**Product**
A digital valve positioner, sold together with the compressed-air quarter-turn actuator that it controls.

**Who needs it**
Process plants that set butterfly and ball valves to any opening from their bus, often where pipework is washed down.

**Goals**
- Turn the valve 90°, with at least 45 N m at the shaft on 5 bar.
- Full stroke within 1 s at 5 bar, and each direction slowed separately.
- Shut position adjustable by at least 3°.
- Hold any position without using air, and stay there if power fails.
- Without power, drive the valve either way with a screwdriver, and leave it driving unattended.
- Opening visible from outside. Open and shut signals, each set on its own.
- Set-up on the unit, without a computer.
- The fitter connects one air line and the bus.

**Interfaces**
- Valve: ISO 5211 F05, four M6 on a 50 mm circle, 14 mm square.
- Between actuator and positioner: VDI/VDE 3845, four M5 on 80 x 30 mm, shaft end 20 mm high with a 4 mm slot.
- The actuator alone must also take a standard solenoid valve on its side: two G1/4 ports 24 mm apart, M5 holes in rows 32 mm apart.
- Air: G1/4, 2 to 8 bar plant air.
- Bus: AS-Interface, power and data on two wires, 26.5 to 31.5 V DC, at most 5 W. Two M20 x 1.5 entries for 6 to 12 mm cable.

**Limits**
- 290 x 125 x 250 mm with cable glands; 5 kg.
- IP67, -10 to +60 °C.

**Business**
- 3,000 sets a year, middle price.
- We are an instrument maker with machining, electronics and assembly. Suppliers offer forging, casting, sheet metal, extrusion, plastics and rubber moulding, die cutting, springs, welding, printing, plating and catalogue parts.

**Design reasoning**

**What the air has to do**

Two cases size the actuator. At 5 bar it must give 45 N m at the shaft after friction. At 8 bar, with the valve stuck or a stop reached, it must survive its own force.

A single piston driving a rack is the simplest layout, but it needs the whole area in one bore. Two opposed pistons of 72 mm equal one of 102 mm. In a width of 125 mm that leaves 23 mm for both walls, which is tight with G1/4 ports in one of them. Above all, it would push the pinion sideways with the full tooth force. Two pistons on opposite sides of the pinion cancel that, so I take two.

The pinion has 16 teeth of module 2, a pitch radius of 16 mm. A 72 mm bore has 4,072 mm², so 5 bar gives 2 x 2,036 N x 16 mm = 65 N m before friction. I estimate 54 to 57 N m at the shaft. A 63 mm bore gives 50 N m before friction, and the same share of loss leaves about 42, which is too little. A quarter turn takes 25.1 mm of piston travel.

At 8 bar each piston pushes with 3.26 kN. If one stop screw is set further in than the other, it holds both pistons through the pinion: 6.5 kN. That case shapes the end caps.

The body is a 151 mm length of extruded aluminium. Its section includes two galleries that carry air to the ends, so no long holes are drilled. Caps and pistons are die cast in A380 and machined where they seal, slide or mesh. Eight ribs stiffen each cap behind its stop screw. The steel shaft runs in two steel-backed bushes lined with PTFE.

**Holding still without using air**

A nozzle and flapper bleeds all the time. A close-fitting spool leaks past its lands, so a held valve creeps. Soft-seated poppets shut properly, so I use four: supply and exhaust for each side of the pistons. With all four shut, the air is trapped and the valve stays put, also when power fails.

Driving the poppets directly by magnet doesn't suit a 5 W bus. At 8 bar the air alone holds one shut with about 24 N (0.8 MPa on a 6.2 mm circle), and it has to lift 2.5 mm. Instead, two bought piezo pilots of 0.1 W each feed a 20 mm piston, and each piston opens one supply and one exhaust poppet. At 2 bar a piston gives 63 N, against 32 N from two springs at full lift, plus air force and seal drag. I estimate a margin of 1.4. A 16 mm piston would give only 40 N.

The valve body is milled from 6061 aluminium, because its bores and seats need accuracy that I don't want to ask of a moulding. The poppets are turned brass with rubber vulcanised on. The pilot pistons are turned from acetal rod, so no gate or flash crosses the seal's groove.

**Getting air across without pipes**

One air line for the fitter means that we join positioner and actuator ourselves. Pipes outside would add joints that can leak or be knocked, so I let the air cross the mounting face. The valve's ports don't lie over the actuator's, so something must connect them. Cross drilling would need many plugs. A moulded distribution plate with open channels, between two 2 mm rubber sheets, does it with straight-pull tools. The sheets are squeezed to 1.55 mm, and two screws beside the plate pull the housing floor down on them. The main passages are 4 mm.

Each exhaust passes its own needle restrictor in the end of the base, so each direction is slowed separately from outside. The supply filter unscrews through the supply port.

**Where the valve and the boards go**

Valve body, lid and pilots together stand 55 mm high. Stacked over the electronics, they would raise the set from 219 to about 274 mm, over the 250 allowed. So the valve stands beside the shaft under its own hood, and the boards surround the shaft under the top cover. A cable box at the far end takes the M20 glands.

Base, housing, hood, cable box and distribution plate are PBT with 30% glass: it takes up little water, moulds the channels in, and holds brass inserts. At 3,000 sets a year I accept the moulds. The positioner's G1/4 threads are brass, moulded into the base. Steel sleeves carry the four M5 mounting screws, so that their preload doesn't rest on plastic. The cover is polycarbonate, because the clear dome and window are welded into it and need the same resin.

Rubber 2 mm thick, squeezed to 1.6, seals the mounting face. Closed-cell foam, squeezed from 2.4 to 1.6 mm, seals the enclosure, where only water has to be stopped. Both are die cut. A membrane behind a bronze disc lets the pilots' exhaust out.

**Reading the shaft**

A stem picks up the slotted shaft with a tongue. A bent leaf spring round the tongue takes up the play in the 4 mm slot. The stem turns in the housing, sealed by two O-rings, and carries a cam shaft with the yellow indicator.

A potentiometer driven 1:1 would use only 90 of its 300 degrees. Gears of 45 and 18 teeth turn it 2.5 times as far: 225 degrees. A small torsion spring keeps the teeth on one flank. The large wheel is clamped by friction, so it slips when the potentiometer reaches its end, and nobody has to time the gears.

Two cams with magnets trip a Hall switch each, one on the lower board and one on the upper. Keyed washers between them let each be set alone, with a screwdriver. A display and three keys handle set-up.

For work without power, two plungers in the hood press the pilots' buttons. A quarter turn latches them down.

**Putting it together**

Pistons go into the body, the pinion comes up from below, then caps and stops. The base, with its restrictors, is screwed down from inside. Gaskets and distribution plate follow. The housing arrives with valve and stem fitted, and can be leak tested once screwed down. Then come sensor, lower board, cams, upper board, indicator, cable box, hood and, after calibration, the cover. Screws, O-rings, bushes, pilots, potentiometer, display, glands, filter and silencer are bought.

**Checking against the brief**

Torque: met by estimate, 54 to 57 N m against 45. It isn't the 65 of the plain sum, so a valve that needs 60 wants a larger bore. Turn: met, 90° plus 1.8° past open. Shut adjustment: met, one turn of the M8 stop is 1.25 mm, or 4.5°, against 3° asked.

Stroke time: to be tested. A stroke sweeps 0.2 litres, about 1.2 normal litres at 5 bar. I estimate a flow of 335 Nl/min at 6 bar, which suggests well under 1 s with the needles open. The narrowest places are the channel gaskets, whose 4 mm holes may bulge to little over 3 mm when squeezed. Separate slowing: met.

Supply range: missed for now at 8 bar; working at 2 bar is to be tested. At 8 bar, with one stop holding everything, I estimate about 150 MPa in cap and piston against a yield of 160, and about 180 at single corners, which would yield. Both stops must be set alike, but a fitter can get that wrong and a cap could burst. Before release, end caps and pistons must become thick enough to carry 6.5 kN on one stop with the usual margin for pressure parts, corners included. Their walls, ribs and corner radii still have to be worked out by stress calculation and proved by a burst test. The same case pushes the pinion sideways with 6.5 kN, of which the top bush takes about 3.3 kN on 20 x 4 mm, or 41 MPa. That is too much for plain plastic, so both bushes are steel-backed; their PTFE lining carries about 140 MPa at slow movement. Holding without using air, also when power fails: met in principle, leakage to be tested.

Driving by screwdriver: met, though I estimate 22 N at the end of the push, which is stiff. Visible opening: met. Separate signals and set-up on the unit: met in principle, but the cover has to come off to reach cams and keys. The boards in the model don't carry the Hall switches and keys yet. One air line and the bus: met. The positioner must be opened to fit it to the actuator, which I accept since we ship the pair assembled.

Mechanical interfaces: met as drawn. Below are four M6 on 50 mm and a 14 mm square; on top, four M5 on 80 x 30 mm and a 20 mm shaft end with a 4 mm slot; on the side, G1/4 ports 24 mm apart and M5 rows 32 mm apart. With the actuator alone and a solenoid valve on its side, the two air ports in its top face would stay open. Both are therefore tapped M5, and set screws with sealant close them, like the cross holes in the valve body. An actuator sold alone leaves us with them fitted. Power: budgeted at 4 W of the 5. The bus input's impedance, its surge protection and its working from 26.5 to 31.5 V must be measured on first boards.

Size: met, 256 x 112 x 219 mm with glands, against 290 x 125 x 250. Mass: about 4.2 kg by estimate, against 5, to which thicker caps and pistons will add; to be weighed. Temperature and IP67: to be tested. Washing down: not shown. Alkaline cleaners can crack polycarbonate, so we must ask the buyers which they use, and test cover and dome in them. The mounting gasket keeps perhaps 12 to 16% squeeze between its screws instead of 20, and the base may warp by 0.4 mm. That equals the whole squeeze, so before release I must work out how flat the screws pull the base, and stiffen it if the gasket can't hold 8 bar. There is no relief valve, so frequent pilot pulses raise the pressure inside a little. An air gasket that leaks at 8 bar would raise it far more and could throw off the cover. Protection against that is missed for now: before release the enclosure needs a rubber relief valve that opens outward. Its size and place have to be worked out from the largest such leak and from the pressure that the cover's screws and welds hold; it is one more opening to test for IP67. The model has neither this valve nor the thicker end caps and pistons yet. The four screw holes in the cover lie only 2.2 to 2.5 mm from its edge, and the lower hood inserts have 1.8 mm of wall; I will check both for cracks, and thicken whichever shows any. Price: not costed.

design.py (build123d, millimetres) builds the pieces and their assembly, and ends with product, the parts list, where each made piece names the folder of its shop programs. Its other words: bodies: what moves as one, the first standing still; joins: how the copies of a body hold; joints: a tree, each at 0 in the pose drawn; after: joints that move first; holds_by: the pair that keeps a setting, or hand, or load; stops: copies that meet at the end of a range; couples: gears, screws, belts and cables; followers: pushed along until they touch; springs: their two ends; cables: drawn only; order: each copy with the way it comes from, and how far; show: about six seconds of the product at work; stands: false if it is held, hung or bolted down; mounted: what a wall, door or bench holds; comes_out: pulls right out; yearly: how many are made in a year; spec: the ratings, loads, sizes and flows of such a product; turn: leaves its place by turning. Part 1 of 3:

FILE: design.py
"""Digital electropneumatic positioner, mounted directly on its rack-and-pinion actuator."""
import math

from build123d import *

# Positioner pieces: origin on the shaft's axis, in the mounting face. Actuator pieces: origin on the bore's axis.
# Outlines are corners (x, y, radius), anticlockwise; mirrored() adds the half beyond the middle plane.


def mirrored(half):
    return [*half, *[(x, -y, r) for x, y, r in reversed(half)]]


def upright(half):
    return [*half, *[(-x, y, r) for x, y, r in reversed(half)]]


def pairs(*points):
    return [(x, side * y) for x, y in points for side in (-1, 1)]


DRAFT, CORE_DRAFT = 1, 0.55
SHEET, FOAM, SQUEEZED = 2, 2.4, 1.6  # rubber for air, foam for the enclosure, and both as fitted
THIN_SHEET, THIN_SQUEEZED = 1, 0.8  # the valve lid's gasket
CHANNEL_SQUEEZED = 1.55  # the two gaskets of the distribution plate
SEAL_W, SEAL_PLAY, LEAD_IN = 3, 0.3, 1.2
M3_CLEAR, M4_CLEAR, M5_CLEAR, M3_INSERT, M4_INSERT, TAPPING_PILOT = 3.4, 4.5, 5.5, 4, 5, 2.4
G14_D, G14_PITCH, G14_DRILL, TAP_ROOM = 13.16, 1.337, 11.8, 3  # G1/4 pipe thread
WASHER_D, WASHER_T, WASHER_ROOM = 8, 0.8, 0.2  # narrow washers, as wide as the M4 pan heads

# Actuator
BODY_L, AXIS_Z, BODY_TOP, SIDE_Y, BORE = 151, 50, 47, 51, 72
TOP = AXIS_Z + BODY_TOP
SECTION = upright([(28, -AXIS_Z, 1.5), (30.5, -29.5, 12), (39, -19, 20), (43.5, -11.5, 1.5), (43.5, -7, 1.5), (SIDE_Y, -2, 2), (SIDE_Y, 42, 1.5), (46, 44, 1), (45, BODY_TOP, 1)])
FOOT_LINES, FOOT_LINE_D = [(29.6, -37), (28.5, -46)], 1
GALLERY_R, GALLERY_W, GALLERY_FROM, GALLERY_TO = 41.5, 5, 35, 58  # air to both ends
MOUNT_HOLES, MOUNT_DEPTH, MOUNT_DRILL = pairs((-40, 15), (40, 15)), 8.5, 10  # VDI/VDE 3845, 80 x 30, M5
PORT_A, PORT_B, AIR_D = (27, 0), (54, -21), 4  # air crosses the mounting face
SIDE_Z, SIDE_PORT_DEPTH, SIDE_PORT_THREAD = 20, 11, 8.8  # VDI/VDE 3845 valve face, G1/4
SIDE_PORTS = [(-12, SIDE_Z), (12, SIDE_Z)]
SIDE_HOLES = [(-12, SIDE_Z + 16), (0, SIDE_Z + 16), (0, SIDE_Z - 16), (12, SIDE_Z - 16)]
SIDE_FEEDS = [(SIDE_PORTS[0][0], SIDE_Z - 3.5, 24), (SIDE_PORTS[1][0], SIDE_Z + 3.5, 17)]  # x, z, depth: to the bore, to the gallery
FLANGE_PCD, FLANGE_DEPTH, SQUARE, SQUARE_DEPTH, SQUARE_PILOT, CHIP_ROOM = 50, 9, 14, 16, 14.3, 4  # ISO 5211 F05, M6
CAP_SCREWS, CAP_THREAD = pairs((39, 35), (-44, 17.5)), 14.5  # z, y
CAP_X, CAP_FOOT, CAP_SEAT, CAP_APEX, CAP_R, CAP_WALL = BODY_L / 2, 9, 3, 24, 92, 4.5
CAP_BROW = [(3, BODY_TOP + 1), (15, 32.5), (CAP_APEX + 1, 14)]
CREASE_Z, CREASE_R, DOME_Z, STOP_SEAT, STOP_WELL = -7.5, 74, 11, 17, 26
STOP_D, STOP_PITCH, STOP_GLAND, CAP_BLEND = 8, 1.25, 1.6, 4
CAP_RIBS, CAP_RIB_SIZES = (20, 65, 115, 160), [(7, 3), (87, 5)]  # angles; half length and width at the boss and at the apex
CAP_TOP = BODY_TOP - 0.5  # the caps stay under the mounting face, so that the base bears on the body alone
STOP_IN, STOP_OUT, NUT_OUT = 360, 7200, 2160  # degrees in, and out until free; a turn moves the end of travel by 4.5 degrees
MODULE, TEETH, TOOTH_W, TOOTH_BEVEL, BACKLASH = 2, 16, 30, 5, 0.15
PITCH_R, TURN = MODULE * TEETH / 2, 90
STROKE, OVERTRAVEL = PITCH_R * math.radians(TURN), 0.5  # outward shuts the valve; inward, the pistons can go past open
OVERTURN = TURN * OVERTRAVEL / STROKE
HEAD_X, HEAD_T, HEAD_L, HEAD_FACE, PISTON_D, SKIRT_D, SKIRT_END = 32, 6, 14, 50, 71.6, 62, 56
BAND_GROOVE, PISTON_GROOVE = (34.5, 34, 4), (33.5, 39.8, 4.2)  # grooves: radius, first flank, width
RACK_BACK, RACK_RIB, RACK_RIB_Z, RACK_RIB_W, RACK_GAPS, GUSSET, WEB = 22.5, 32, 6.5, 6, range(-5, 2), 13, 4
PAD_X, PAD_W, PAD_PIN, PAD_HOLE = -14, 18, 3, 5
PAD_PINS = pairs((PAD_X, RACK_RIB_Z))
JOURNAL, LOW_JOURNAL, BUSH_WALL, BUSH_L, RUN_PLAY = 20, 36, 1.5, 5, 0.06
TOP_BUSH_Z, LOW_BUSH_Z, LOW_JOURNAL_TOP, TOP_GLAND, LOW_GLAND = 36, -43, -35, 20.5, 37  # only the bushes touch the shaft
GLAND_LEAD, GLAND_BLEND = 20, 1  # lead-in for the top shaft O-ring (ISO 3601-2): its angle, and the radius into the bore
SHAFT_END_D, SHAFT_END_H, SLOT_W, SLOT_DEPTH, SHAFT_THREAD = 16, 20, 4, 6, 12  # VDI/VDE 3845 shaft
CLIP_GROOVE, CLIP_SLOT, SHIM_T, THRUST_T = 19, 1.3, 1, 1  # DIN 471, 20 x 1.2, on a steel disc and a plastic washer

# Base
BASE_H, BASE_FLANGE_Z, BASE_FLOOR, BASE_END, BASE_SIDE = 24.5, 18.5, 4, 85, 46
BASE_WALL = mirrored([(-77, -BASE_SIDE, 5), (BASE_END, -BASE_SIDE, 10)])
BASE_ROOM = mirrored([(-74, -43, 3), (76.5, -43, 3), (80.5, -33, 3)])
BASE_FLANGE = mirrored([(-80, -33, 3), (-85, -38, 3), (-85, -51, 3), (BASE_END, -51, 3)])
BASE_SEAL = mirrored([(-77.5, -48.5, 4), (78, -48.5, 4), (83.5, -34, 4)])
SCREW_LAND, SHAFT_HOLE, LIMITER_D, FLOOR_RIB_Y = 6.6, 31, 7, 22
GRID, GRID_END, GRID_TOP = 17.5, 32.5, 22  # ribs over the mounting gasket: beside the shaft, beside the screws, and their top
SEAL_EYE = SCREW_LAND + 2 * SEAL_W + 0.2
BASE_NOTCH = [(68, -48, 0.5), (79.5, -48, 0.5), (79.5, -42, 0.5), (74, -45.6, 12), (68, -45.9, 0.5)]  # the sides curve in beside the corner bosses
BASE_RAMP = [(-47, 0), (-47, 1.5), (-74, 9.5), (-74, 11.5)]
CORNER_SCREWS, LONG_SCREWS, BASE_BOSS_D, BASE_BOSS_Z = pairs((-85, 44), (85, 44)), pairs((26, 44)), 12, 11
PORT_Z, PORT_BOSS, PORT_INSERT_D, PORT_INSERT_L, PORT_BORE = BASE_H / 2, 24, 17.5, 12, 10
FILTER_D, FILTER_PITCH, FILTER_SEAT, FILTER_THREAD, MEMBRANE_T = 10, 1, 46.5, 6, 0.3  # the filter unscrews through the supply port
SUPPLY_X, SUPPLY_FACE, EXHAUST_Y, EXHAUST_FACE, VENT, VENT_D, VENT_SEAT = 44, 61, 22, 91, (0, 7.5), 6, 43.7
RESTRICTOR_Y, SLEEVE_D, SLEEVE_X, SLEEVE_HEAD, SLEEVE_FLATS, RECESS_D = (-29, -5), 12, 71.5, 13, 9, 13.6
SEAT_BORE, SEAT_NOSE, SEAT_X, SPIGOT_D, SPIGOT_X, SEAT_PORT_X = 7.8, 59.4, 64, 9, 68.3, 66.1  # each needle has a seat of its own, pressed on its sleeve
LOCK_X, LOCK_T, LOCK_H, LOCK_W, LOCK_BARB = 77.5, 2.4, 18, 40, 0.5
NEEDLE_D, NEEDLE_PITCH, NEEDLE_BORE, NEEDLE_SLOT_W, NEEDLE_SLOT_H, FLATS_L = 5, 0.5, 7, 1, 1.5, LOCK_T + 0.2
NEEDLE_LEAD = 0.7  # eases the needle's O-ring into its sleeve
NEEDLE_STOP, NEEDLE_SHUT, NEEDLE_OPEN = 76.3, 2, 1  # travel either way from the drawn setting
DECK_Z, COLLECTOR_X, COLLECTOR_W, WELL_X, WELL_W, RIB = 20.5, 65.5, 6, 57.5, 5, 2.4  # air channels

# Directional valve: four poppets, two pilot pistons
VALVE_X, VALVE_Y, VALVE_W, VALVE_L, VALVE_H, LID_T = 56, 3, 36, 62, 32, 7.5
POPPET_X, POPPET_Y, RETURN_IN, RETURN_OUT, POPPET_LIFT, LASH = 7, 14, 4, 24, 2.5, 0.5
PILOT_STROKE, LID_FOOT = POPPET_LIFT + LASH, (12.2, 18.7)
POPPETS = pairs((-POPPET_X, POPPET_Y), (POPPET_X, POPPET_Y))
RETURNS = [(-POPPET_X, RETURN_IN), (POPPET_X, -RETURN_IN), (-POPPET_X, RETURN_OUT), (POPPET_X, -RETURN_OUT)]
CROSS_HOLES = [(-POPPET_X, VALVE_L / 2 + RETURN_IN + 1), (POPPET_X, VALVE_L / 2 - POPPET_Y + 1)]  # x and depth, from either end
VALVE_SCREWS, LID_SCREWS = (pairs((-14.5, y), (14.5, y)) for y in (27.5, 21))
CHAMBER_D, SEAT_Z, THROAT_D, THROAT_TOP, GUIDE_D, CROSS_Z, CROSS_D, PILOT_BORE, PILOT_FLOOR, PILOT_AIR, FEED_D = 10, 11, 5.5, 17, 5, 14.5, 4.2, 20, 23, 2, 3
POPPET_HEAD_Z, POPPET_SEAL_Z, POPPET_TIP, POPPET_RING_Z = SEAT_Z - 3.2, SEAT_Z - 1.7, PILOT_FLOOR + POPPET_LIFT, 21.2
PILOT_X, PILOT_W, PILOT_L, PILOT_H, PILOT_SCREW, PILOT_SEAT, PILOT_THREAD = 9, 16, 30, 15, 11.5, 12, 4.8
BUTTON_TRAVEL, PUSH, LATCH, LATCH_TURN, DETENT = 2.5, 2.8, 2.1, 90, 0.3  # an override is pushed, turned, and stays down by LATCH
PILOT_PORTS = [(-5, 0), (5, 0), (-5, -10), (5, 10)]
POPPET_SPRING, OVERRIDE_SPRING, CAM_SPRING = (7.5, 0.8, 5, 14), (9, 0.8, 3, 13.5), (9, 1.2, 3, 12)  # outside, wire, coils, free length


def on_valve(points):
    return [(VALVE_X + x, VALVE_Y + y) for x, y in points]


# Distribution plate
SUPPLY_A, EXHAUST_A, EXHAUST_B, SUPPLY_B = on_valve(POPPETS)
OUT_A, OUT_B, SPENT_A, SPENT_B = on_valve(RETURNS)
RISER, WELL_B = (47, -24), (WELL_X, RESTRICTOR_Y[0])
CHANNELS = [[RISER, SUPPLY_A, SUPPLY_B], [OUT_A, EXHAUST_A], [OUT_B, EXHAUST_B, PORT_B], [SPENT_B, WELL_B]]
DOWN_HOLES = [RISER, OUT_A, PORT_B, WELL_B, SPENT_A]
UP_HOLES = on_valve([*POPPETS, *RETURNS, (0, 0)])
PLATE = [(38, -34, 4), (76, -34, 4), (76, 33, 4), (38, 33, 4)]
SHELF_Z, MANIFOLD_SCREWS, POST_D = 30.4, pairs((WELL_X, 38.7)), 8.4  # two screws draw the valve's floor down on posts beside the plate
PLATE_Z, PLATE_FLOOR, PLATE_TOP, PEGS, PEG_D = DECK_Z + CHANNEL_SQUEEZED, 2.2, SHELF_Z - CHANNEL_SQUEEZED, [(42.5, -5.5), (71.5, 10)], 3

# Housing
FLANGE_TOP, BAND_Z, HOUSING_TOP, FLOOR_Z, SLOPE_X = 29, 77, 84, 27.5, 31.5
SLOPE = Plane((SLOPE_X, 0, HOUSING_TOP), (1, 0, -1), (1, 0, 1))  # the hood's joint, at 45 degrees
SLOPE_END, SLOPE_BAND, HOUSING_END, HOUSING_SIDE, BAND_SIDE = SLOPE_X + HOUSING_TOP - FLANGE_TOP, 5.7, -80, 47, 50
FLANGE = mirrored([(-91, -51, 6), (91, -51, 6), (91, -38, 5), (SLOPE_END, -35, 4)])
ROOM = mirrored([(-75.5, -44.5, 3), (10, -44.5, 1.5), (10, -36, 6), (26, -36, 2)])
SHELF_TOP = SHELF_Z + 4.2  # the valve's floor
VALVE_Z = SHELF_TOP + SHEET
LID_Z = VALVE_Z + VALVE_H + THIN_SQUEEZED
PILOT_Z = LID_Z + LID_T
STEM_BOSS_Z, STEM_GLAND_D, STEM_GLAND_L = 34, 23.3, 2.7
WIRE_Y, WIRE_TOP = -29.5, 46  # a gate in the partition lets the pilots' plugs through
WIRE_GATE = [(24.6, WIRE_Y - 4, 0.8), (36.8, WIRE_Y - 4, 0.8), (36.8, WIRE_Y + 4, 0.8), (24.6, WIRE_Y + 4, 0.8)]
LONG_WAIST = 32  # the long screws' holes are narrowest here
COVER_SCREWS, HOOD_HIGH, HOOD_LOW, LUG_W = pairs((-83.5, 25), (17, 44)), pairs((35.5, 44)), pairs((76.5, 44)), 9
HOOD_SEATS = [(HOOD_HIGH, 76.5, 88), (HOOD_LOW, 35, 52)]  # screws, top of the insert, top of the boss
HOOD_SPIGOT, HOOD_SOCKET = 6.9, 7.8  # the play takes up the scatter of two mouldings
BAND_END, LIP_END = (x - WASHER_D / 2 - WASHER_ROOM for x, _ in (CORNER_SCREWS[-1], LONG_SCREWS[0]))  # each wall runs up to the next screw's washer

# Cable box
BOX_X, BOX_Z, BOX_FLANGE, BOX_FRONT, BOX_R, BOX_W, BOX_H = -91, 52, 6, 39, 76, 74, 55
BOX = mirrored([(-34, -17.5, 2), (-26.5, -17.5, 3.5), (-26.5, -26, 2), (26.5, -26, 2), (26.5, -17.5, 3.5), (34, -17.5, 2)])
BOX_PLANE = Plane((BOX_X, 0, BOX_Z), (0, -1, 0), (-1, 0, 0))
BOX_SCREWS, GLANDS, GLAND_FACE, GLAND_BOSS, GLAND_D, GLAND_PITCH = pairs((-31.5, 22.5), (31.5, 22.5)), [(-18, 0), (18, 0)], 41, 29, 20, 1.5
GLAND_THREAD, COLLAR_DEPTH, TERMINAL_Z, TERMINAL_SCREWS = 7, 13, -5, [(-16, 0), (16, 0)]

# Cover and hood
WALL, CROWN_Z, CROWN_R, LIP_TOP, PLATEAU_Z, PLATEAU_RISE, PLATEAU_RUN = 3, 96.5, 260, 88, 99, 7, 11.5
COVER_LIP = mirrored([(HOUSING_END, -BAND_SIDE, 6), (LIP_END, -BAND_SIDE, 2), (LIP_END, -39, 3), (31, -39, 2)])
COVER = mirrored([(-79.3, -49, 6), (12, -49, 2), (12, -38.5, 5), (30.5, -38.5, 2)])
PLATEAU = mirrored([(-69, -32, 2), (-21, -32, 6), (26, -20.3, 25.5)])
WINDOW, WELD_LIP = mirrored([(-44, -28, 3), (-25, -28, 3)]), 1.8
RIDGE_H, RIDGE_W = 0.35, 0.6  # energy director on the lips of dome and window, which melts into the cover
DOME_D, DOME_KNEE, DOME_TOP, DOME_TOP_D, DOME_WALL = 40.5, 106.5, 122, 29, 2
HOOD, HOOD_WALL, HOOD_FLANGE_H = mirrored([(32, -38.5, 2), (41, -38.5, 4), (41, -47, 2), (71.4, -47, 2), (71.4, -38.5, 4), (83, -38.5, 7.5)]), 3.5, 7.5
HOOD_FLANGE = mirrored([(32, -BAND_SIDE, 2), (79.5, -BAND_SIDE, 3), (79.5, -40, 1), (SLOPE_END, -37, 6)])
OVERRIDES = on_valve([(-PILOT_X, 0), (PILOT_X, 0)])
TURRET_D, TURRET_Z, NECK_D, NECK_Z, OVERRIDE_D = 18.5, 103, 14.5, 110, 8
OVERRIDE_SEAT, OVERRIDE_STOP, KEY_L, KEY_W, OVERRIDE_GROOVE = 100.7, 103, 11, 3.5, (2.4, 105.6, 2.7)
GATE_FLAT = 4.1  # a flat on the override's collar keeps the gate's vestige clear of the hood

# Feedback drive and boards
STEM_Z, STEM_SHOULDER, STEM_D, WHEEL_Z, WHEEL_TOP = 12, 38, 12, 45, 50
LEAF_T, LEAF_W, LEAF_TOP, TONGUE_Z, TONGUE_R = 0.3, 13.5, 21, 16, 1.2  # a leaf round the tongue takes the play out of the shaft's slot
LEAF_BENDS = [(TONGUE_R, 160, 2.8), (2, 25, 11)]  # inner radius, angle, and the straight that follows
BIAS_WIRE, BIAS_R, BIAS_COILS, BIAS_PITCH, BIAS_Z, HOOK_R, HOOK_L = 0.5, 6.6, 8, 0.6, 39.6, 0.8, 1.6  # a torsion spring keeps the sensor's gears on one flank
SENSOR_MODULE, WHEEL_TEETH, PINION_TEETH, SENSOR_RANGE = 1, 45, 18, [-262.5, 37.5]  # 225 of the potentiometer's 300 degrees are used
SENSOR_X, CARRIER_Z, CARRIER_T, SENSOR_TAB = -SENSOR_MODULE * (WHEEL_TEETH + PINION_TEETH) / 2, 37, 2, 7.8
CARRIER_SCREWS = pairs((SENSOR_X, 15))
ROD_D, ROD_FLAT, ROD_Z, FLAT_Z, ROD_TOP, INDICATOR_Z = 6, 2.2, 37, 49, 106, 94
CAM_D, CAM_HUB, CAM_H, MAGNET_R, CAM_TOP, CAM_WASHER_D, CAM_WASHER_T = 34, 7.5, 10.5, 13, 81, 16, 0.5
CAM_Z, MAGNET_Z = WHEEL_TOP + CAM_WASHER_T, CAM_H - 2  # the magnet lies in the far face, so that its return field trips no switch
BOARD, BOARD_T, LOWER_Z, PILLAR_L, BOARD_HOLE = mirrored([(-71, -34, 3), (21, -34, 3)]), 1.6, 54, 20, 14
UPPER_Z = LOWER_Z + BOARD_T + PILLAR_L
PILLARS, INNER_TOP, BUTTONS = pairs((-66, 29), (16, 29)), 89.5, [(-60, y) for y in (-14, 0, 14)]
CAM_WINDOW = upright([(9, 15, 2), (9, 30, 2)])  # lets a screwdriver reach both cams
PIN_PITCH, PIN_HOLE, DISPLAY_X = 2.54, 1, -34.5
HEADER_PINS = [(-14 + PIN_PITCH * k, -29) for k in range(8)]
DISPLAY_PINS = [(DISPLAY_X + PIN_PITCH * (k - 1.5), side * 25) for side in (-1, 1) for k in range(4)]
BUS_PLUG, SENSOR_PLUG = [(-67, 1), (-67, -1)], [(-54 + 2 * k, -29) for k in range(3)]  # JST PH, pitch 2
PILOT_PLUGS, TERMINAL_PADS = [(x + k, -22) for x in (3, 11) for k in (0, 2)], [(-1.85, 11), (1.85, 11)]


# Features used throughout
def tan(degrees):
    return math.tan(math.radians(degrees))


def moved_in(corners, inset):
    """The corners of an outline whose sides lie further in."""
    out = []
    for before, (x, y, r), after in zip([corners[-1], *corners], corners, [*corners[1:], corners[0]]):
        a, b = (Vector(x, y) - Vector(*before[:2])).normalized(), (Vector(*after[:2]) - Vector(x, y)).normalized()
        p = Vector(x, y) + Vector(0, 0, 1).cross(a + b) * (inset / (1 + a.dot(b)))
        out.append((p.X, p.Y, max(r - math.copysign(1, a.cross(b).Z) * inset, 0.5)))
    return out


def outline(corners, inset=0):
    corners = moved_in(corners, inset)
    with BuildLine() as line:
        FilletPolyline([c[:2] for c in corners], radius=[c[2] for c in corners], close=True)
    return Face(line.wire())


def slot(path, width):
    """The outline of a channel along a path; a circle for a single point."""
    if len(path) == 1:
        return Face(Wire.make_circle(width / 2, Plane((*path[0], 0))))
    return Face(Wire.make_polygon(path, close=False).offset_2d(width / 2))


def between(first, second, z0, z1, mode, plane):
    loft([first.moved(plane.offset(z0).location), second.moved(plane.offset(z1).location)], ruled=True, mode=mode)


def block(corners, z0, z1, inset=0, draft=DRAFT, mode=Mode.ADD, plane=Plane.XY):
    """An outline drawn at z0 and carried to z1, narrowing by the draft."""
    between(outline(corners, inset), outline(corners, inset + abs(z1 - z0) * tan(draft)), z0, z1, mode, plane)


def channel(path, width, z0, z1, draft=DRAFT, mode=Mode.ADD):
    between(slot(path, width), slot(path, width - 2 * abs(z1 - z0) * tan(draft)), z0, z1, mode, Plane.XY)


def boss(d, z0, z1, at=((0, 0),), draft=DRAFT, mode=Mode.ADD, plane=Plane.XY):
    """Round bosses, d across at z0 and narrowing toward z1."""
    with BuildSketch(plane.offset(z0)) as circles:
        with Locations(*at):
            Circle(d / 2)
    extrude(circles.sketch, z1 - z0, taper=draft, mode=mode)


def hole(d, z0, z1, at=((0, 0),), draft=0, plane=Plane.XY):
    boss(d, z0, z1, at, draft, Mode.SUBTRACT, plane)


def insert_holes(d, z0, depth, at, plane=Plane.XY):
    """For heat-set inserts, going down from z0: the size that their table gives, into whose wall the knurl melts."""
    hole(d, z0, z0 - depth, at, CORE_DRAFT, plane)

def lead_in(d, z0, z1, at=((0, 0),), plane=Plane.XY, mode=Mode.SUBTRACT):
    """A chamfer of 30 degrees that eases a seal into its bore."""
    boss(d + 2 * abs(z1 - z0) * tan(30), z0, z1, at, 30, mode, plane)


def drilled(d, z0, z1, at, plane=Plane.XY):
    """Blind holes, full size down to z1, that end in the point of a 140 degree drill."""
    hole(d, z0, z1, at, plane=plane)
    way = math.copysign(1, z1 - z0)
    add([plane * Solid.make_cone(d / 2, 0, d / 2 * tan(20), Plane((*p, z1), z_dir=(0, 0, way))) for p in at], mode=Mode.SUBTRACT)


def tapped(d, pitch, z0, thread, depth, at, plane=Plane.XY):
    """Blind threads, going down from z0."""
    drilled(d - pitch, z0, z0 - depth, at, plane)
    hole(d, z0, z0 - thread, at, plane=plane)

def turned(profile, mode=Mode.ADD, plane=Plane.XZ):
    """A profile of (radius, height), revolved."""
    with BuildSketch(plane) as section:
        Polygon(*profile, align=None)
    revolve(section.sketch, Axis(plane.origin, plane.y_dir), mode=mode)


def groove(r, z, w, plane=Plane.XZ):
    turned([(r, z), (r + 5, z), (r + 5, z + w), (r, z + w)], Mode.SUBTRACT, plane)


def across(points, half, mode=Mode.ADD, plane=Plane.XZ):
    """A side profile, extruded to both sides."""
    with BuildSketch(plane) as section:
        Polygon(*points, align=None)
    extrude(section.sketch, half, both=True, mode=mode)


def box(x0, y0, x1, y1, r):
    return [(x0, y0, r), (x1, y0, r), (x1, y1, r), (x0, y1, r)]


def gear(module, teeth, backlash):
    """Involute teeth of 20 degrees; one tooth points along +x."""
    pitch, pressure = module * teeth / 2, math.radians(20)
    base, root, tip = pitch * math.cos(pressure), pitch - 1.25 * module, pitch + module
    involute = lambda a: math.tan(a) - a
    half = lambda r: (math.pi * module / 2 - backlash) / (2 * pitch) + involute(pressure) - involute(math.acos(min(base / r, 1)))
    spot = lambda r, a: (r * math.cos(a), r * math.sin(a))
    start, step, edges = max(base, root + 0.3 * module), 2 * math.pi / teeth, []
    foot = half(start) + 0.12 * module / root
    for a in (k * step for k in range(teeth)):
        for side in (-1, 1):
            edges.append(Edge.make_line(spot(root, a + side * foot), spot(start, a + side * half(start))))
            edges.append(Edge.make_three_point_arc(*[spot(r, a + side * half(r)) for r in (start, pitch, tip)]))
        edges.append(Edge.make_three_point_arc(*[spot(tip, a + side * half(tip)) for side in (-1, 0, 1)]))
        edges.append(Edge.make_three_point_arc(spot(root, a + foot), spot(root, a + step / 2), spot(root, a + step - foot)))
    return Face(Wire(edges))


def flatted(d, flat):
    """A circle with one flat, toward +x."""
    with BuildSketch() as shape:
        Circle(d / 2)
        with Locations((flat + d / 2, 0)):
            Rectangle(d, d, mode=Mode.SUBTRACT)
    return shape.sketch


# Actuator
SIDE = Plane.XZ.offset(SIDE_Y)
END = Plane.YZ.offset(BODY_L / 2)
END_SCREWS = [(y, z) for z, y in CAP_SCREWS]
ALONG_X = Plane((0, 0, 0), (0, 0, 1), (0, 1, 0))  # for profiles that are turned about x


def galleries(inward=0, grow=0):
    """The two air galleries in section; inward widens them as far as the bore."""
    with BuildSketch() as shape:
        for start in (GALLERY_FROM, 180 - GALLERY_TO):
            SlotArc(Edge.make_circle(GALLERY_R - inward / 2, start_angle=start, end_angle=start + GALLERY_TO - GALLERY_FROM), GALLERY_W + inward + 2 * grow)
    return shape.sketch


def cap_seal(grow):
    """The bore and the galleries, grown on all sides."""
    with BuildSketch() as shape:
        Circle(BORE / 2 + grow)
        add(galleries(GALLERY_W, grow))
    return shape.sketch


def body_section(bore):
    with BuildSketch() as section:
        add(outline(SECTION))
        with Locations(*[(side * y, z) for y, z in FOOT_LINES for side in (-1, 1)]):
            Circle(FOOT_LINE_D / 2, mode=Mode.SUBTRACT)
        Circle(bore / 2, mode=Mode.SUBTRACT)
        add(galleries(), mode=Mode.SUBTRACT)
    return section.sketch


FLANGE_HOLES = [(p.position.X, p.position.Y) for p in PolarLocations(FLANGE_PCD / 2, 4, 45).local_locations]
UNDERSIDE = Plane((0, 0, -AXIS_Z), (1, 0, 0), (0, 0, -1))
PORT_DEPTHS = [(PORT_A, 13), (PORT_B, 11)]


def make_actuator_body():
    with BuildPart() as body:
        extrude(Plane.YZ * body_section(BORE), BODY_L / 2, both=True)
        with BuildSketch(Plane.XZ) as gland:
            r, mouth = TOP_GLAND / 2, TOP_BUSH_Z + BUSH_L
            Polygon((0, mouth), (r + LEAD_IN * tan(GLAND_LEAD), mouth), (r, mouth + LEAD_IN), (r, BODY_TOP), (0, BODY_TOP), align=None)
            fillet(gland.vertices().group_by(Axis.Y)[1], GLAND_BLEND)
        revolve(axis=Axis.Z, mode=Mode.SUBTRACT)
        hole(JOURNAL + 2 * BUSH_WALL, TOP_BUSH_Z + BUSH_L, 0)
        hole(LOW_GLAND, -AXIS_Z, 0)
        hole(LOW_JOURNAL + 2 * BUSH_WALL, -AXIS_Z, LOW_BUSH_Z + BUSH_L)
        lead_in(LOW_JOURNAL + 2 * BUSH_WALL, 0, -LEAD_IN, plane=UNDERSIDE)
        tapped(5, 0.8, BODY_TOP, MOUNT_DEPTH, MOUNT_DRILL, MOUNT_HOLES)
        for port, depth in PORT_DEPTHS:
            tapped(5, 0.8, BODY_TOP, PLUG_THREAD, depth, [port])  # set screws close them when the actuator works alone
        tapped(6, 1, 0, FLANGE_DEPTH, FLANGE_DEPTH + TAP_ROOM, FLANGE_HOLES, UNDERSIDE)
        tapped(5, 0.8, 0, MOUNT_DEPTH, MOUNT_DRILL, SIDE_HOLES, SIDE)
        hole(G14_DRILL, 0, -SIDE_PORT_DEPTH, SIDE_PORTS, plane=SIDE)
        hole(G14_D, 0, -SIDE_PORT_THREAD, SIDE_PORTS, plane=SIDE)
        for x, z, depth in SIDE_FEEDS:
            drilled(AIR_D, 0, -depth, [(x, z)], SIDE)
        for end in (END, Plane(Rot(0, 0, 180) * END.location)):
            tapped(5, 0.8, 0, CAP_THREAD, CAP_THREAD + TAP_ROOM, END_SCREWS, end)
            lead_in(BORE, 0, -LEAD_IN, plane=end)
    return body.part


def cap_dome(wall):
    """The cap's crown, or the same further in: a sphere with blended cheeks and a sloping brow."""
    with BuildPart() as dome:
        r, side, centre = CAP_R - wall, SIDE_Y + 0.2, (CAP_APEX - CAP_R, 0, DOME_Z)
        with BuildSketch(Plane(centre, (0, 0, 1), (-1, 0, 0))) as section:
            Circle(r)
            Rectangle(r + 1, 2 * side, align=(Align.MIN, Align.CENTER), mode=Mode.INTERSECT)
            fillet([v for v in section.vertices() if v.X > 1 and abs(v.Y) > 1], CAP_BLEND)
        revolve(axis=Axis(centre, (0, 1, 0)), revolution_arc=180)
        with BuildSketch(Plane.XZ):
            with BuildLine():
                high, middle, low = [(x - wall * 0.85, z - wall * 0.5) for x, z in CAP_BROW]
                ThreePointArc(high, middle, low)
                Polyline(low, (CAP_R, low[1]), (CAP_R, CAP_R), (high[0], CAP_R), high)
            make_face()
        extrude(amount=CAP_R, both=True, mode=Mode.SUBTRACT)
    return dome.part


def make_end_cap():
    with BuildPart() as room:
        well, floor = STOP_WELL / 2 + 3.4, STOP_SEAT - CAP_WALL
        turned([(0, 0), (BORE / 2, 0), (BORE / 2 - 1.3, CAP_APEX), (well + 0.6, CAP_APEX), (well, floor), (8.3, floor), (7.8, CAP_SEAT), (0, CAP_SEAT)], plane=ALONG_X)
        add(cap_dome(CAP_WALL), mode=Mode.INTERSECT)
        for angle in CAP_RIBS:  # they let one stop screw hold both pistons, and slope clear of the skirt
            between(*[slot([(-half, 0), (half, 0)], width).rotate(Axis.Z, angle) for half, width in CAP_RIB_SIZES], CAP_SEAT + 1, CAP_APEX, Mode.SUBTRACT, Plane.YZ)
        extrude(Plane.YZ * galleries(GALLERY_W), CAP_SEAT, taper=3)
        for side in (-1, 1):  # cored cheeks
            for path, width, depth in (([(side * 44.2, 2), (side * 43.4, 14), (side * 44.7, 23)], 6.5, 8), ([(side * 44.6, 22), (side * 43.8, 28), (side * 41.8, 31)], 5, 5.5), ([(side * 32, 22.4), (side * 25, 29.9)], 9.6, 11)):
                between(slot(path, width), slot(path, width - 1.2), 0, depth, Mode.ADD, Plane.YZ)
    with BuildPart() as cap:
        add(cap_dome(0))
        across([(-1, -CAP_R), (CAP_FOOT, -CAP_R), (CAP_FOOT, -20), (-1, -20)], SIDE_Y)  # the foot
        with Locations((CAP_APEX - 2 - CREASE_R, 0, CREASE_Z)):  # the creases under the cheeks
            add(Solid.revolve(Plane.XZ * outline([(CREASE_R - 1, 0, 2), (CREASE_R + 12, -22, 1), (CREASE_R + 12, 8, 1)]), 180, Axis.Z).rotate(Axis.Z, -90), mode=Mode.SUBTRACT)
        block([(y, min(z, CAP_TOP), r) for y, z, r in SECTION], 0, CAP_APEX + 1, draft=1.5, mode=Mode.INTERSECT, plane=Plane.YZ)
        add(room.part, mode=Mode.SUBTRACT)
        extrude(Plane.YZ * cap_seal(SEAL_W + 0.6), SQUEEZED, mode=Mode.SUBTRACT)  # the gasket's seat
        hole(STOP_WELL - 1, STOP_SEAT, CAP_APEX + 1, draft=-4, plane=Plane.YZ)
        hole(11, STOP_SEAT, STOP_SEAT - STOP_GLAND, plane=Plane.YZ)  # for the stop screw's O-ring
        hole(STOP_D, 0, STOP_SEAT, plane=Plane.YZ)
        hole(11, CAP_SEAT, CAP_APEX, END_SCREWS[:2], -4, Plane.YZ)
        for y, z in END_SCREWS[2:]:
            between(slot([(y, z), (y, z - 10)], 10.5), slot([(y, z), (y, z - 10)], 11.5), CAP_SEAT, CAP_FOOT + 2, Mode.SUBTRACT, Plane.YZ)
        hole(M5_CLEAR, 0, CAP_SEAT, END_SCREWS, -3, Plane.YZ)
    return cap.part


def make_cap_gasket():
    with BuildPart() as gasket:
        extrude(cap_seal(SEAL_W + 0.1) - cap_seal(0), SHEET)
    return gasket.part


RACK_SIDE = Plane((0, -RACK_RIB, 0), (1, 0, 0), (0, -1, 0))
PISTON_RIM = [(PISTON_D / 2 - 0.5, HEAD_X), (PISTON_D / 2, HEAD_X + 0.5), (PISTON_D / 2, HEAD_X + HEAD_L)]


def piston_casting(rim):
    with BuildPart() as piston:
        turned([(0, HEAD_X), *rim, (SKIRT_D / 2, HEAD_X + HEAD_L), (SKIRT_D / 2 - 0.3, SKIRT_END), (SKIRT_D / 2 - 3, SKIRT_END), (SKIRT_D / 2 - 3.6, HEAD_X + HEAD_T),
                (6.2, HEAD_X + HEAD_T), (5.5, HEAD_FACE), (0, HEAD_FACE)], plane=ALONG_X)
        hole(5, HEAD_X, HEAD_FACE - 4, draft=2.5, plane=Plane.YZ)
        w, tip, inner, outer = TOOTH_W / 2 + 1, PITCH_R - MODULE, RACK_RIB_Z - RACK_RIB_W / 2 - 0.5, RACK_RIB_Z + RACK_RIB_W / 2 + 0.5
        ribs = [(-RACK_BACK, -inner, 1.5), (-RACK_RIB - 0.6, -inner, 1), (-RACK_RIB - 0.6, -outer, 1), (-RACK_BACK, -outer, 1.5)]
        block(mirrored([*ribs, (-RACK_BACK, -w, 1), (-tip, -w, 1)]), HEAD_X, 2 * OVERTRAVEL - HEAD_X, draft=0.6, plane=Plane.YZ)
        for side in (-1, 1):  # gussets between rack and head
            z = side * (w - WEB)
            between(slot([(-tip - WEB, z), (GUSSET - tip, z)], WEB + 1), slot([(-tip - WEB, z), (-tip - WEB + 1, z)], WEB), HEAD_X, HEAD_X - GUSSET - 2, Mode.ADD, Plane.YZ)
        hole(5.5, HEAD_X + HEAD_T, HEAD_X - 15, pairs((-19, 8.5)), 2.5, Plane.YZ)
    return piston.part


def make_piston():
    with BuildPart() as piston:
        add(piston_casting(PISTON_RIM))
        groove(*BAND_GROOVE, ALONG_X)
        groove(*PISTON_GROOVE, ALONG_X)
        with BuildSketch():
            half = (math.pi * MODULE / 2 + BACKLASH) / 2
            with Locations(*[(k * math.pi * MODULE, -PITCH_R) for k in RACK_GAPS]):
                Polygon(*[(side * (half + y * tan(20)), y) for side, y in ((-1, -1.25 * MODULE), (1, -1.25 * MODULE), (1, 1.25 * MODULE), (-1, 1.25 * MODULE))], align=None)
        extrude(amount=TOOTH_W, both=True, mode=Mode.SUBTRACT)
        drilled(PAD_PIN, 1, -PAD_HOLE, PAD_PINS, RACK_SIDE)
    return piston.part


def make_rack_pad():
    # Carries the rack's side thrust on the bore, which keeps its two pegs in the rack
    with BuildPart() as pad:
        boss(BORE - 0.2, PAD_X - 12, PAD_X + 12, draft=0, plane=Plane.YZ)
        back = -RACK_RIB - 0.6 + (HEAD_X - PAD_X) * tan(0.6)
        across([(PAD_X - 12, back + 12 * tan(0.6)), (PAD_X + 12, back - 12 * tan(0.6)), (PAD_X + 11.8, -BORE / 2), (PAD_X - 11.8, -BORE / 2)], PAD_W / 2, Mode.INTERSECT, Plane.XY)
        boss(PAD_PIN - 0.15, 1, -3.5, PAD_PINS, 0, plane=RACK_SIDE)
    return pad.part


SHAFT_TOP, SHAFT_BOTTOM, TOP_RING_Z, LOW_RING_Z = BODY_TOP + SHAFT_END_H, 0.5 - AXIS_Z, 44, -46.3
SHAFT_R, LOW_R, COLLAR_R, TIP_R = (JOURNAL - RUN_PLAY) / 2, (LOW_JOURNAL - RUN_PLAY) / 2, LOW_JOURNAL / 2 + BUSH_WALL - 0.2, PITCH_R + MODULE - 0.05
SHAFT_GROOVES = [(17.45, LOW_RING_Z - 1.6, 3.2), (8.5, TOP_RING_Z - 1.35, 2.7), (CLIP_GROOVE / 2, BODY_TOP + THRUST_T + SHIM_T, CLIP_SLOT)]  # radius, lower flank, width
SHAFT = [(COLLAR_R - 0.4, SHAFT_BOTTOM), (COLLAR_R, SHAFT_BOTTOM + 0.4), (COLLAR_R, LOW_BUSH_Z - 0.1), (LOW_R, LOW_BUSH_Z - 0.1), (LOW_R, LOW_JOURNAL_TOP), (13, LOW_JOURNAL_TOP + 5), (13, -TOOTH_W / 2 - TOOTH_BEVEL),
         (TIP_R, -TOOTH_W / 2), (TIP_R, TOOTH_W / 2), (11.3, TOOTH_W / 2), (11.3, TOP_BUSH_Z - 0.1), (SHAFT_R, TOP_BUSH_Z - 0.1), (SHAFT_R, BODY_TOP + 5),
         (SHAFT_END_D / 2, BODY_TOP + 7), (SHAFT_END_D / 2, SHAFT_TOP - 0.5), (SHAFT_END_D / 2 - 0.5, SHAFT_TOP)]


def make_pinion_shaft():
    with BuildPart() as shaft:
        turned([(0, SHAFT_BOTTOM), *SHAFT, (0, SHAFT_TOP)])
        for each in SHAFT_GROOVES:
            groove(*each)
        with BuildSketch(Plane.XY.offset(-TOOTH_W / 2 - TOOTH_BEVEL)):
            Circle(BORE / 2)
            add(gear(MODULE, TEETH, BACKLASH), mode=Mode.SUBTRACT)
        extrude(amount=TOOTH_W + TOOTH_BEVEL, mode=Mode.SUBTRACT)
        drilled(SQUARE_PILOT, SHAFT_BOTTOM, SHAFT_BOTTOM + SQUARE_DEPTH + CHIP_ROOM, [(0, 0)])
        with Locations((0, 0, SHAFT_BOTTOM)):
            Box(SQUARE, SQUARE, 2 * SQUARE_DEPTH, mode=Mode.SUBTRACT)
        tapped(5, 0.8, SHAFT_TOP, SHAFT_THREAD, SHAFT_THREAD + TAP_ROOM, [(0, 0)])
        with Locations((0, 0, SHAFT_TOP)):
            Box(JOURNAL, SLOT_W, 2 * SLOT_DEPTH, mode=Mode.SUBTRACT)
    return shaft.part


# Positioner: base and air channels
def mount_seal(grow):
    """A ring round the shaft, an eye at each screw and a land round each air port, tied by spokes."""
    with BuildSketch() as seal:
        land = SEAL_W + 0.2 + grow
        Circle(SHAFT_HOLE / 2 + land)
        for path in (*[[(0, 0), point] for point in (*MOUNT_HOLES[:3], PORT_A)], [MOUNT_HOLES[2], PORT_B]):
            add(slot(path, land + grow))
        add([slot(path, AIR_D + 2 * land) for path in ([OUT_A, PORT_A], [PORT_B])])
        with Locations(*MOUNT_HOLES):
            Circle(LIMITER_D / 2 + land)
    return seal.sketch


def make_mounting_gasket():
    with BuildPart() as gasket:
        with BuildSketch():
            add(mount_seal(0))
            Circle(SHAFT_HOLE / 2, mode=Mode.SUBTRACT)
            add([slot([OUT_A, PORT_A], AIR_D), slot([PORT_B], AIR_D), *[slot([p], LIMITER_D + 0.1) for p in MOUNT_HOLES]], mode=Mode.SUBTRACT)
        extrude(amount=SHEET)
    return gasket.part


INSERT_R, INSERT_SINK = PORT_INSERT_D / 2, 0.5
INSERT_GROOVES = [(INSERT_R - 1, z, 2) for z in (-10, -5.5)]
PORTS = [Pos(SUPPLY_X, -SUPPLY_FACE, PORT_Z) * Plane.XZ.location, Pos(EXHAUST_FACE, EXHAUST_Y, PORT_Z) * Plane.YZ.location]


def port_blank():
    with BuildPart() as blank:
        boss(PORT_INSERT_D, 0, -PORT_INSERT_L, draft=0)
        for each in INSERT_GROOVES:
            groove(*each)
    return blank.part


def make_port_insert():
    """Tapped G1/4 and moulded in; knurled against turning, grooved against pulling out."""
    with BuildPart() as insert:
        add(port_blank())
        hole(G14_D, 0, -PORT_INSERT_L)
        hole(G14_D + 2 * INSERT_SINK, 0, -INSERT_SINK, draft=45)
    return insert.part


def supply_core():
    """The bores that are moulded in the base's long side."""
    with BuildPart() as core:
        at = [(SUPPLY_X, PORT_Z)]
        boss(G14_DRILL, SUPPLY_FACE + 1, FILTER_SEAT, at, 0, plane=Plane.XZ)
        boss(FILTER_D - FILTER_PITCH - 0.1, FILTER_SEAT, -RISER[1] - 0.5, at, CORE_DRAFT, plane=Plane.XZ)
        boss(VENT_D, SUPPLY_FACE + 1, VENT_SEAT - MEMBRANE_T, [VENT], 0, plane=Plane.XZ)
        boss(VENT_D / 2, SUPPLY_FACE, BASE_SIDE - 5.5, [VENT], 0, plane=Plane.XZ)
    return core.part


def exhaust_core():
    """The bores that are moulded in the base's end."""
    with BuildPart() as core:
        at, step = [(y, PORT_Z) for y in RESTRICTOR_Y], COLLECTOR_X - COLLECTOR_W / 2 + 0.3
        boss(PORT_BORE, EXHAUST_FACE, COLLECTOR_X + 1, [(EXHAUST_Y, PORT_Z)], CORE_DRAFT, plane=Plane.YZ)
        for y in RESTRICTOR_Y:
            recess = [(y, PORT_Z), (y, PORT_Z - 3)]
            between(slot(recess, RECESS_D + 0.6), slot(recess, RECESS_D), EXHAUST_FACE + 1, LOCK_X + LOCK_T, Mode.ADD, Plane.YZ)
        for d, mouth, end in ((SLEEVE_D, LOCK_X - 0.4, step), (SEAT_BORE, step, SEAT_NOSE - 0.4)):
            boss(d, BASE_END, end, at, 0, plane=Plane.YZ)
            lead_in(d, mouth, mouth - 0.8, at, Plane.YZ, Mode.ADD)
        boss(SLEEVE_D + 1.6 * tan(30), BASE_END, LOCK_X - 0.4, at, 0, plane=Plane.YZ)
    return core.part


LOCK_Y = sum(RESTRICTOR_Y) / 2
LOCK_SLOT = box(LOCK_X - 0.2, LOCK_Y - LOCK_W / 2 - 2, LOCK_X + LOCK_T + 0.3, LOCK_Y + LOCK_W / 2 + 1.3, 0.8)
POST_FEET = [[(x, y), (x, math.copysign(40.8, y))] for x, y in MANIFOLD_SCREWS]
TROUGHS = [([(COLLECTOR_X, RESTRICTOR_Y[0] + 1), (COLLECTOR_X, EXHAUST_Y)], COLLECTOR_W), ([WELL_B], WELL_W), ([SPENT_A, (WELL_X, 18), (WELL_X, RESTRICTOR_Y[1])], WELL_W)]


def tunnel(centre, width, z0, z1, plane):
    """The wall round a lying bore: round above, with flanks down to the floor."""
    with BuildSketch(plane.offset(z0)) as section:
        with BuildLine():
            r, foot = width / 2, width / 2 + 0.3
            ThreePointArc((centre - r, PORT_Z), (centre, PORT_Z + r - 0.3), (centre + r, PORT_Z))
            Polyline((centre + r, PORT_Z), (centre + foot, 2), (centre - foot, 2), (centre - r, PORT_Z))
        make_face()
    extrude(section.sketch, z1 - z0, dir=plane.z_dir)

def base_moulding():
    (x0, _), (_, z0), (x1, z1), _ = BASE_RAMP
    seat = BASE_H - SQUEEZED
    with BuildPart() as room:
        block(BASE_ROOM, BASE_H, BASE_FLOOR)
        block(box(SUPPLY_X - 10, -44.6, SUPPLY_X + 8, -40, 1), BASE_H, PORT_Z + 2)  # thins the wall behind the supply boss
        across([(x0 + 2, BASE_FLOOR - 0.1), (x1 - 1, z1 + 3.6), (x1 - 1, 0), (x0 + 2, 0)], BASE_SIDE, Mode.SUBTRACT)
        hole(SEAL_EYE + 0.2, BASE_H, 0, LONG_SCREWS, -CORE_DRAFT)
    with BuildPart() as base:
        block(BASE_WALL, BASE_H, 0, inset=0.05)
        across([*BASE_RAMP, (-80, BASE_RAMP[3][1]), (-80, 0)], BASE_SIDE, Mode.SUBTRACT)
        block(box(BASE_END - 2.5, 11, BASE_END + 5, BASE_SIDE, 1), 0, BASE_FLANGE_Z, mode=Mode.SUBTRACT)  # the end steps back round the exhaust
        for notch in (BASE_NOTCH, mirrored(BASE_NOTCH)[len(BASE_NOTCH):]):
            block(notch, 0, BASE_BOSS_Z, draft=CORE_DRAFT, mode=Mode.SUBTRACT)
        block(BASE_FLANGE, BASE_H, BASE_FLANGE_Z)
        boss(BASE_BOSS_D, BASE_H, BASE_BOSS_Z, CORNER_SCREWS)
        boss(11, BASE_FLANGE_Z + 1, 0, LONG_SCREWS)
        boss(PORT_BOSS, BASE_SIDE - 2, SUPPLY_FACE, [(SUPPLY_X, PORT_Z)], plane=Plane.XZ)
        boss(PORT_BOSS, BASE_END - 3.5, EXHAUST_FACE, [(EXHAUST_Y, PORT_Z)], plane=Plane.YZ)
        add(room.part, mode=Mode.SUBTRACT)
        block(BASE_SEAL, seat, BASE_H, -SEAL_PLAY, 0, Mode.SUBTRACT)
        for x, y in LONG_SCREWS:  # the housing bears on these lands and their inserts
            channel([(x, y), (x, math.copysign(47.5, y))], SCREW_LAND, BASE_H, seat, 0)
        # Ribs that keep the floor down on its gasket, posts and channels
        for y in (-FLOOR_RIB_Y, FLOOR_RIB_Y):
            channel([(x0, y), (SUPPLY_X - 4, y)], RIB - 0.4, BASE_FLANGE_Z, 2, -DRAFT)
        for side in (-1, 1):
            for path in ([(-GRID_END, side * GRID), (GRID_END, side * GRID)], pairs((side * GRID, GRID)), pairs((side * GRID_END, FLOOR_RIB_Y))):
                channel(path, RIB - 0.4, GRID_TOP, 2, -DRAFT)
        channel([(GRID, 0), PORT_A, OUT_A], RIB - 0.4, DECK_Z - 1, 2, -DRAFT)
        boss(POST_D, SHELF_Z, seat, MANIFOLD_SCREWS, -CORE_DRAFT)
        for path in POST_FEET:
            channel(path, POST_D + 0.3, seat, 2, -CORE_DRAFT)
        for post, end, width in ((0, WELL_B, WELL_W), (1, SPENT_A, RIB), (1, (COLLECTOR_X, EXHAUST_Y), RIB)):
            channel([MANIFOLD_SCREWS[post], end], width, DECK_Z - 1, 2, -DRAFT)
        for path, width in [*TROUGHS, *[([p], AIR_D) for p in (OUT_A, PORT_B, RISER, *PEGS)]]:
            channel(path, width + 2 * RIB - 0.5, DECK_Z, 2, -DRAFT)
        channel([OUT_A, PORT_A], AIR_D + 2 * RIB, 8.5, 2, -DRAFT)
        tunnel(SUPPLY_X, 14.4, -RISER[1] - 3, BASE_SIDE - 1, Plane.XZ)
        tunnel(EXHAUST_Y, 15, COLLECTOR_X, BASE_END - 4, Plane.YZ)
        for y in RESTRICTOR_Y:
            tunnel(y, 16.6, WELL_X + 2, BASE_END - 2, Plane.YZ)
            tunnel(y, 12, WELL_X - 1.5, WELL_X + 2, Plane.YZ)
        block(box(LOCK_X - 2.5, -41, BASE_END - 2, LOCK_Y + LOCK_W / 2 + 3.5, 1), DECK_Z, 2, draft=-DRAFT)
        block(box(EXHAUST_FACE - PORT_INSERT_L - 2.3, EXHAUST_Y - 10.5, BASE_END - 3.5, EXHAUST_Y + 10.5, 1), seat - 0.4, 2, draft=-DRAFT)
        block(box(VENT[0] - 5, -44.5, VENT[0] + 5, -41.4, 1), VENT[1] + 5, 2, draft=-DRAFT)
        for path, width in TROUGHS:
            channel(path, width, DECK_Z, BASE_FLOOR, mode=Mode.SUBTRACT)
        hole(AIR_D + 0.3, 0, DECK_Z, [OUT_A, PORT_B], CORE_DRAFT)
        hole(AIR_D, DECK_Z, PORT_Z - 1, [RISER], CORE_DRAFT)
        hole(PEG_D + 0.3, DECK_Z, BASE_FLOOR, PEGS, CORE_DRAFT)
        channel([OUT_A, PORT_A], AIR_D + 0.6, 0, 6, mode=Mode.SUBTRACT)
        add([supply_core(), exhaust_core(), *[place * port_blank() for place in PORTS]], mode=Mode.SUBTRACT)
        block(LOCK_SLOT, 0, LOCK_H + 0.2, draft=CORE_DRAFT, mode=Mode.SUBTRACT)
        # Cored pockets under tunnels and posts
        block([(SUPPLY_X + x, y, 1.5) for x, y in ((-5.3, -43.2), (5.3, -43.2), (5.3, -28.5), (2.5, -22.5), (-5.3, -22.5))], 0, 5, draft=3, mode=Mode.SUBTRACT)
        channel([(58.5, -38), (62, -34.5), (72.5, -33.5)], 3.6, 0, 4.2, 3, Mode.SUBTRACT)
        block(box(70.3, EXHAUST_Y - 5.5, 76.5, EXHAUST_Y + 5.5, 1.5), 0, 4.6, draft=3, mode=Mode.SUBTRACT)
        for y in RESTRICTOR_Y:
            block(box(70.3, y - 6, 75.3, y + 6, 1.5), 0, 3.9, draft=3, mode=Mode.SUBTRACT)
        hole(3.4, 0, 3.5, [(79.3, EXHAUST_Y + side * 7.5) for side in (-1, 1)], 3)
        hole(7.5, 0, BASE_BOSS_Z + 0.5, pairs((LONG_SCREWS[0][0], 43.2)), DRAFT)
        for path in POST_FEET:
            channel(path, 4.6, 0, BASE_FLANGE_Z - 1, mode=Mode.SUBTRACT)
        # Seats of the gasket and the screws
        extrude(mount_seal(0.6), SQUEEZED, mode=Mode.SUBTRACT)
        hole(SHAFT_HOLE, 0, BASE_FLOOR)
        hole(LIMITER_D + 0.2, 0, BASE_FLOOR, MOUNT_HOLES)
        insert_holes(M4_INSERT, BASE_H, 10.5, CORNER_SCREWS + LONG_SCREWS)
        insert_holes(M4_INSERT, SHELF_Z, 10.5, MANIFOLD_SCREWS)
    return base.part


def make_base():
    with BuildPart() as base:
        add(base_moulding())
        tapped(FILTER_D, FILTER_PITCH, FILTER_SEAT, FILTER_THREAD, FILTER_THREAD + TAP_ROOM, [(SUPPLY_X, PORT_Z)], Plane.XZ)
    return base.part


def flat_seal(corners, inset=0):
    with BuildPart() as gasket:
        with BuildSketch():
            add(outline(corners, inset))
            add(outline(corners, inset + SEAL_W), mode=Mode.SUBTRACT)
        extrude(amount=FOAM)
    return gasket.part


def make_base_gasket():
    """It passes inside the lands of the long screws."""
    with BuildPart() as gasket:
        add(flat_seal(BASE_SEAL))
        for x, y in LONG_SCREWS:
            channel([(x, y), (x, 2 * y)], SEAL_EYE, 0, FOAM, 0)
            channel([(x, y), (x, 2 * y)], SEAL_EYE - 2 * SEAL_W, 0, FOAM, 0, Mode.SUBTRACT)
        block(BASE_SEAL, 0, FOAM, draft=0, mode=Mode.INTERSECT)
    return gasket.part


def make_cover_gasket():
    return flat_seal(ROOM, -SEAL_W)


def make_box_gasket():
    return flat_seal(BOX)


HOOD_SEAL = [((x - SLOPE_X) * math.sqrt(2), y, r) for x, y, r in moved_in(HOOD, 0.5)]


def make_hood_gasket():
    return flat_seal(HOOD_SEAL)


def plate_gasket(holes):
    with BuildPart() as gasket:
        block(PLATE, 0, SHEET, draft=0)
        hole(AIR_D, 0, SHEET, holes)
        hole(PEG_D + 0.2, 0, SHEET, PEGS)
    return gasket.part


def make_lower_channel_gasket():
    return plate_gasket(DOWN_HOLES)


def make_upper_channel_gasket():
    return plate_gasket(UP_HOLES)


def make_distribution_plate():
    with BuildPart() as plate:
        block(PLATE, PLATE_Z, PLATE_Z + PLATE_FLOOR)
        for path in [*CHANNELS, [SPENT_A]]:
            channel(path, AIR_D + 4.2, PLATE_TOP, PLATE_Z + 1, -DRAFT)
        for path in CHANNELS:
            channel(path, AIR_D + 0.4, PLATE_TOP, PLATE_Z + PLATE_FLOOR, mode=Mode.SUBTRACT)
        hole(AIR_D, PLATE_Z, PLATE_TOP, DOWN_HOLES)
        boss(PEG_D, PLATE_Z + 1, SHELF_TOP - 0.5, PEGS, CORE_DRAFT)
        boss(PEG_D, PLATE_Z, DECK_Z - 3, PEGS, CORE_DRAFT)
    return plate.part


SLEEVE_FACE, SPIGOT_R, SEAT_R, NOSE_R = LOCK_X + LOCK_T + 0.1, SPIGOT_D / 2 + 0.02, SLEEVE_D / 2 - 0.5, SEAT_BORE / 2 - 0.1
SLEEVE = [(SPIGOT_R - 0.3, SPIGOT_X), (SPIGOT_R, SPIGOT_X + 0.5), (SPIGOT_R, SLEEVE_X), (SLEEVE_D / 2 - 0.1, SLEEVE_X), (SLEEVE_D / 2 - 0.1, SLEEVE_FACE),
          (SLEEVE_HEAD / 2, SLEEVE_FACE), (SLEEVE_HEAD / 2, 82), (4.2, 82), (4.2, 83.5), (3.7, 84)]
SEAT = [(NOSE_R - 0.3, SEAT_NOSE), (NOSE_R, SEAT_NOSE + 0.3), (NOSE_R, SEAT_X - 0.9), (SEAT_R, SEAT_X - 0.9), (SEAT_R, SLEEVE_X)]
SLEEVE_GROOVE, NEEDLE_GROOVE, SEAT_GROOVE = (4.8, 72.5, 2.1), (2.3, 71.5, 2), (3.1, 60.3, 1.4)
NEEDLE_TIP, NEEDLE_CONE = SEAT_X - 0.2, SEAT_X + NEEDLE_SHUT  # the last two turns meter on a cone of 1 in 10
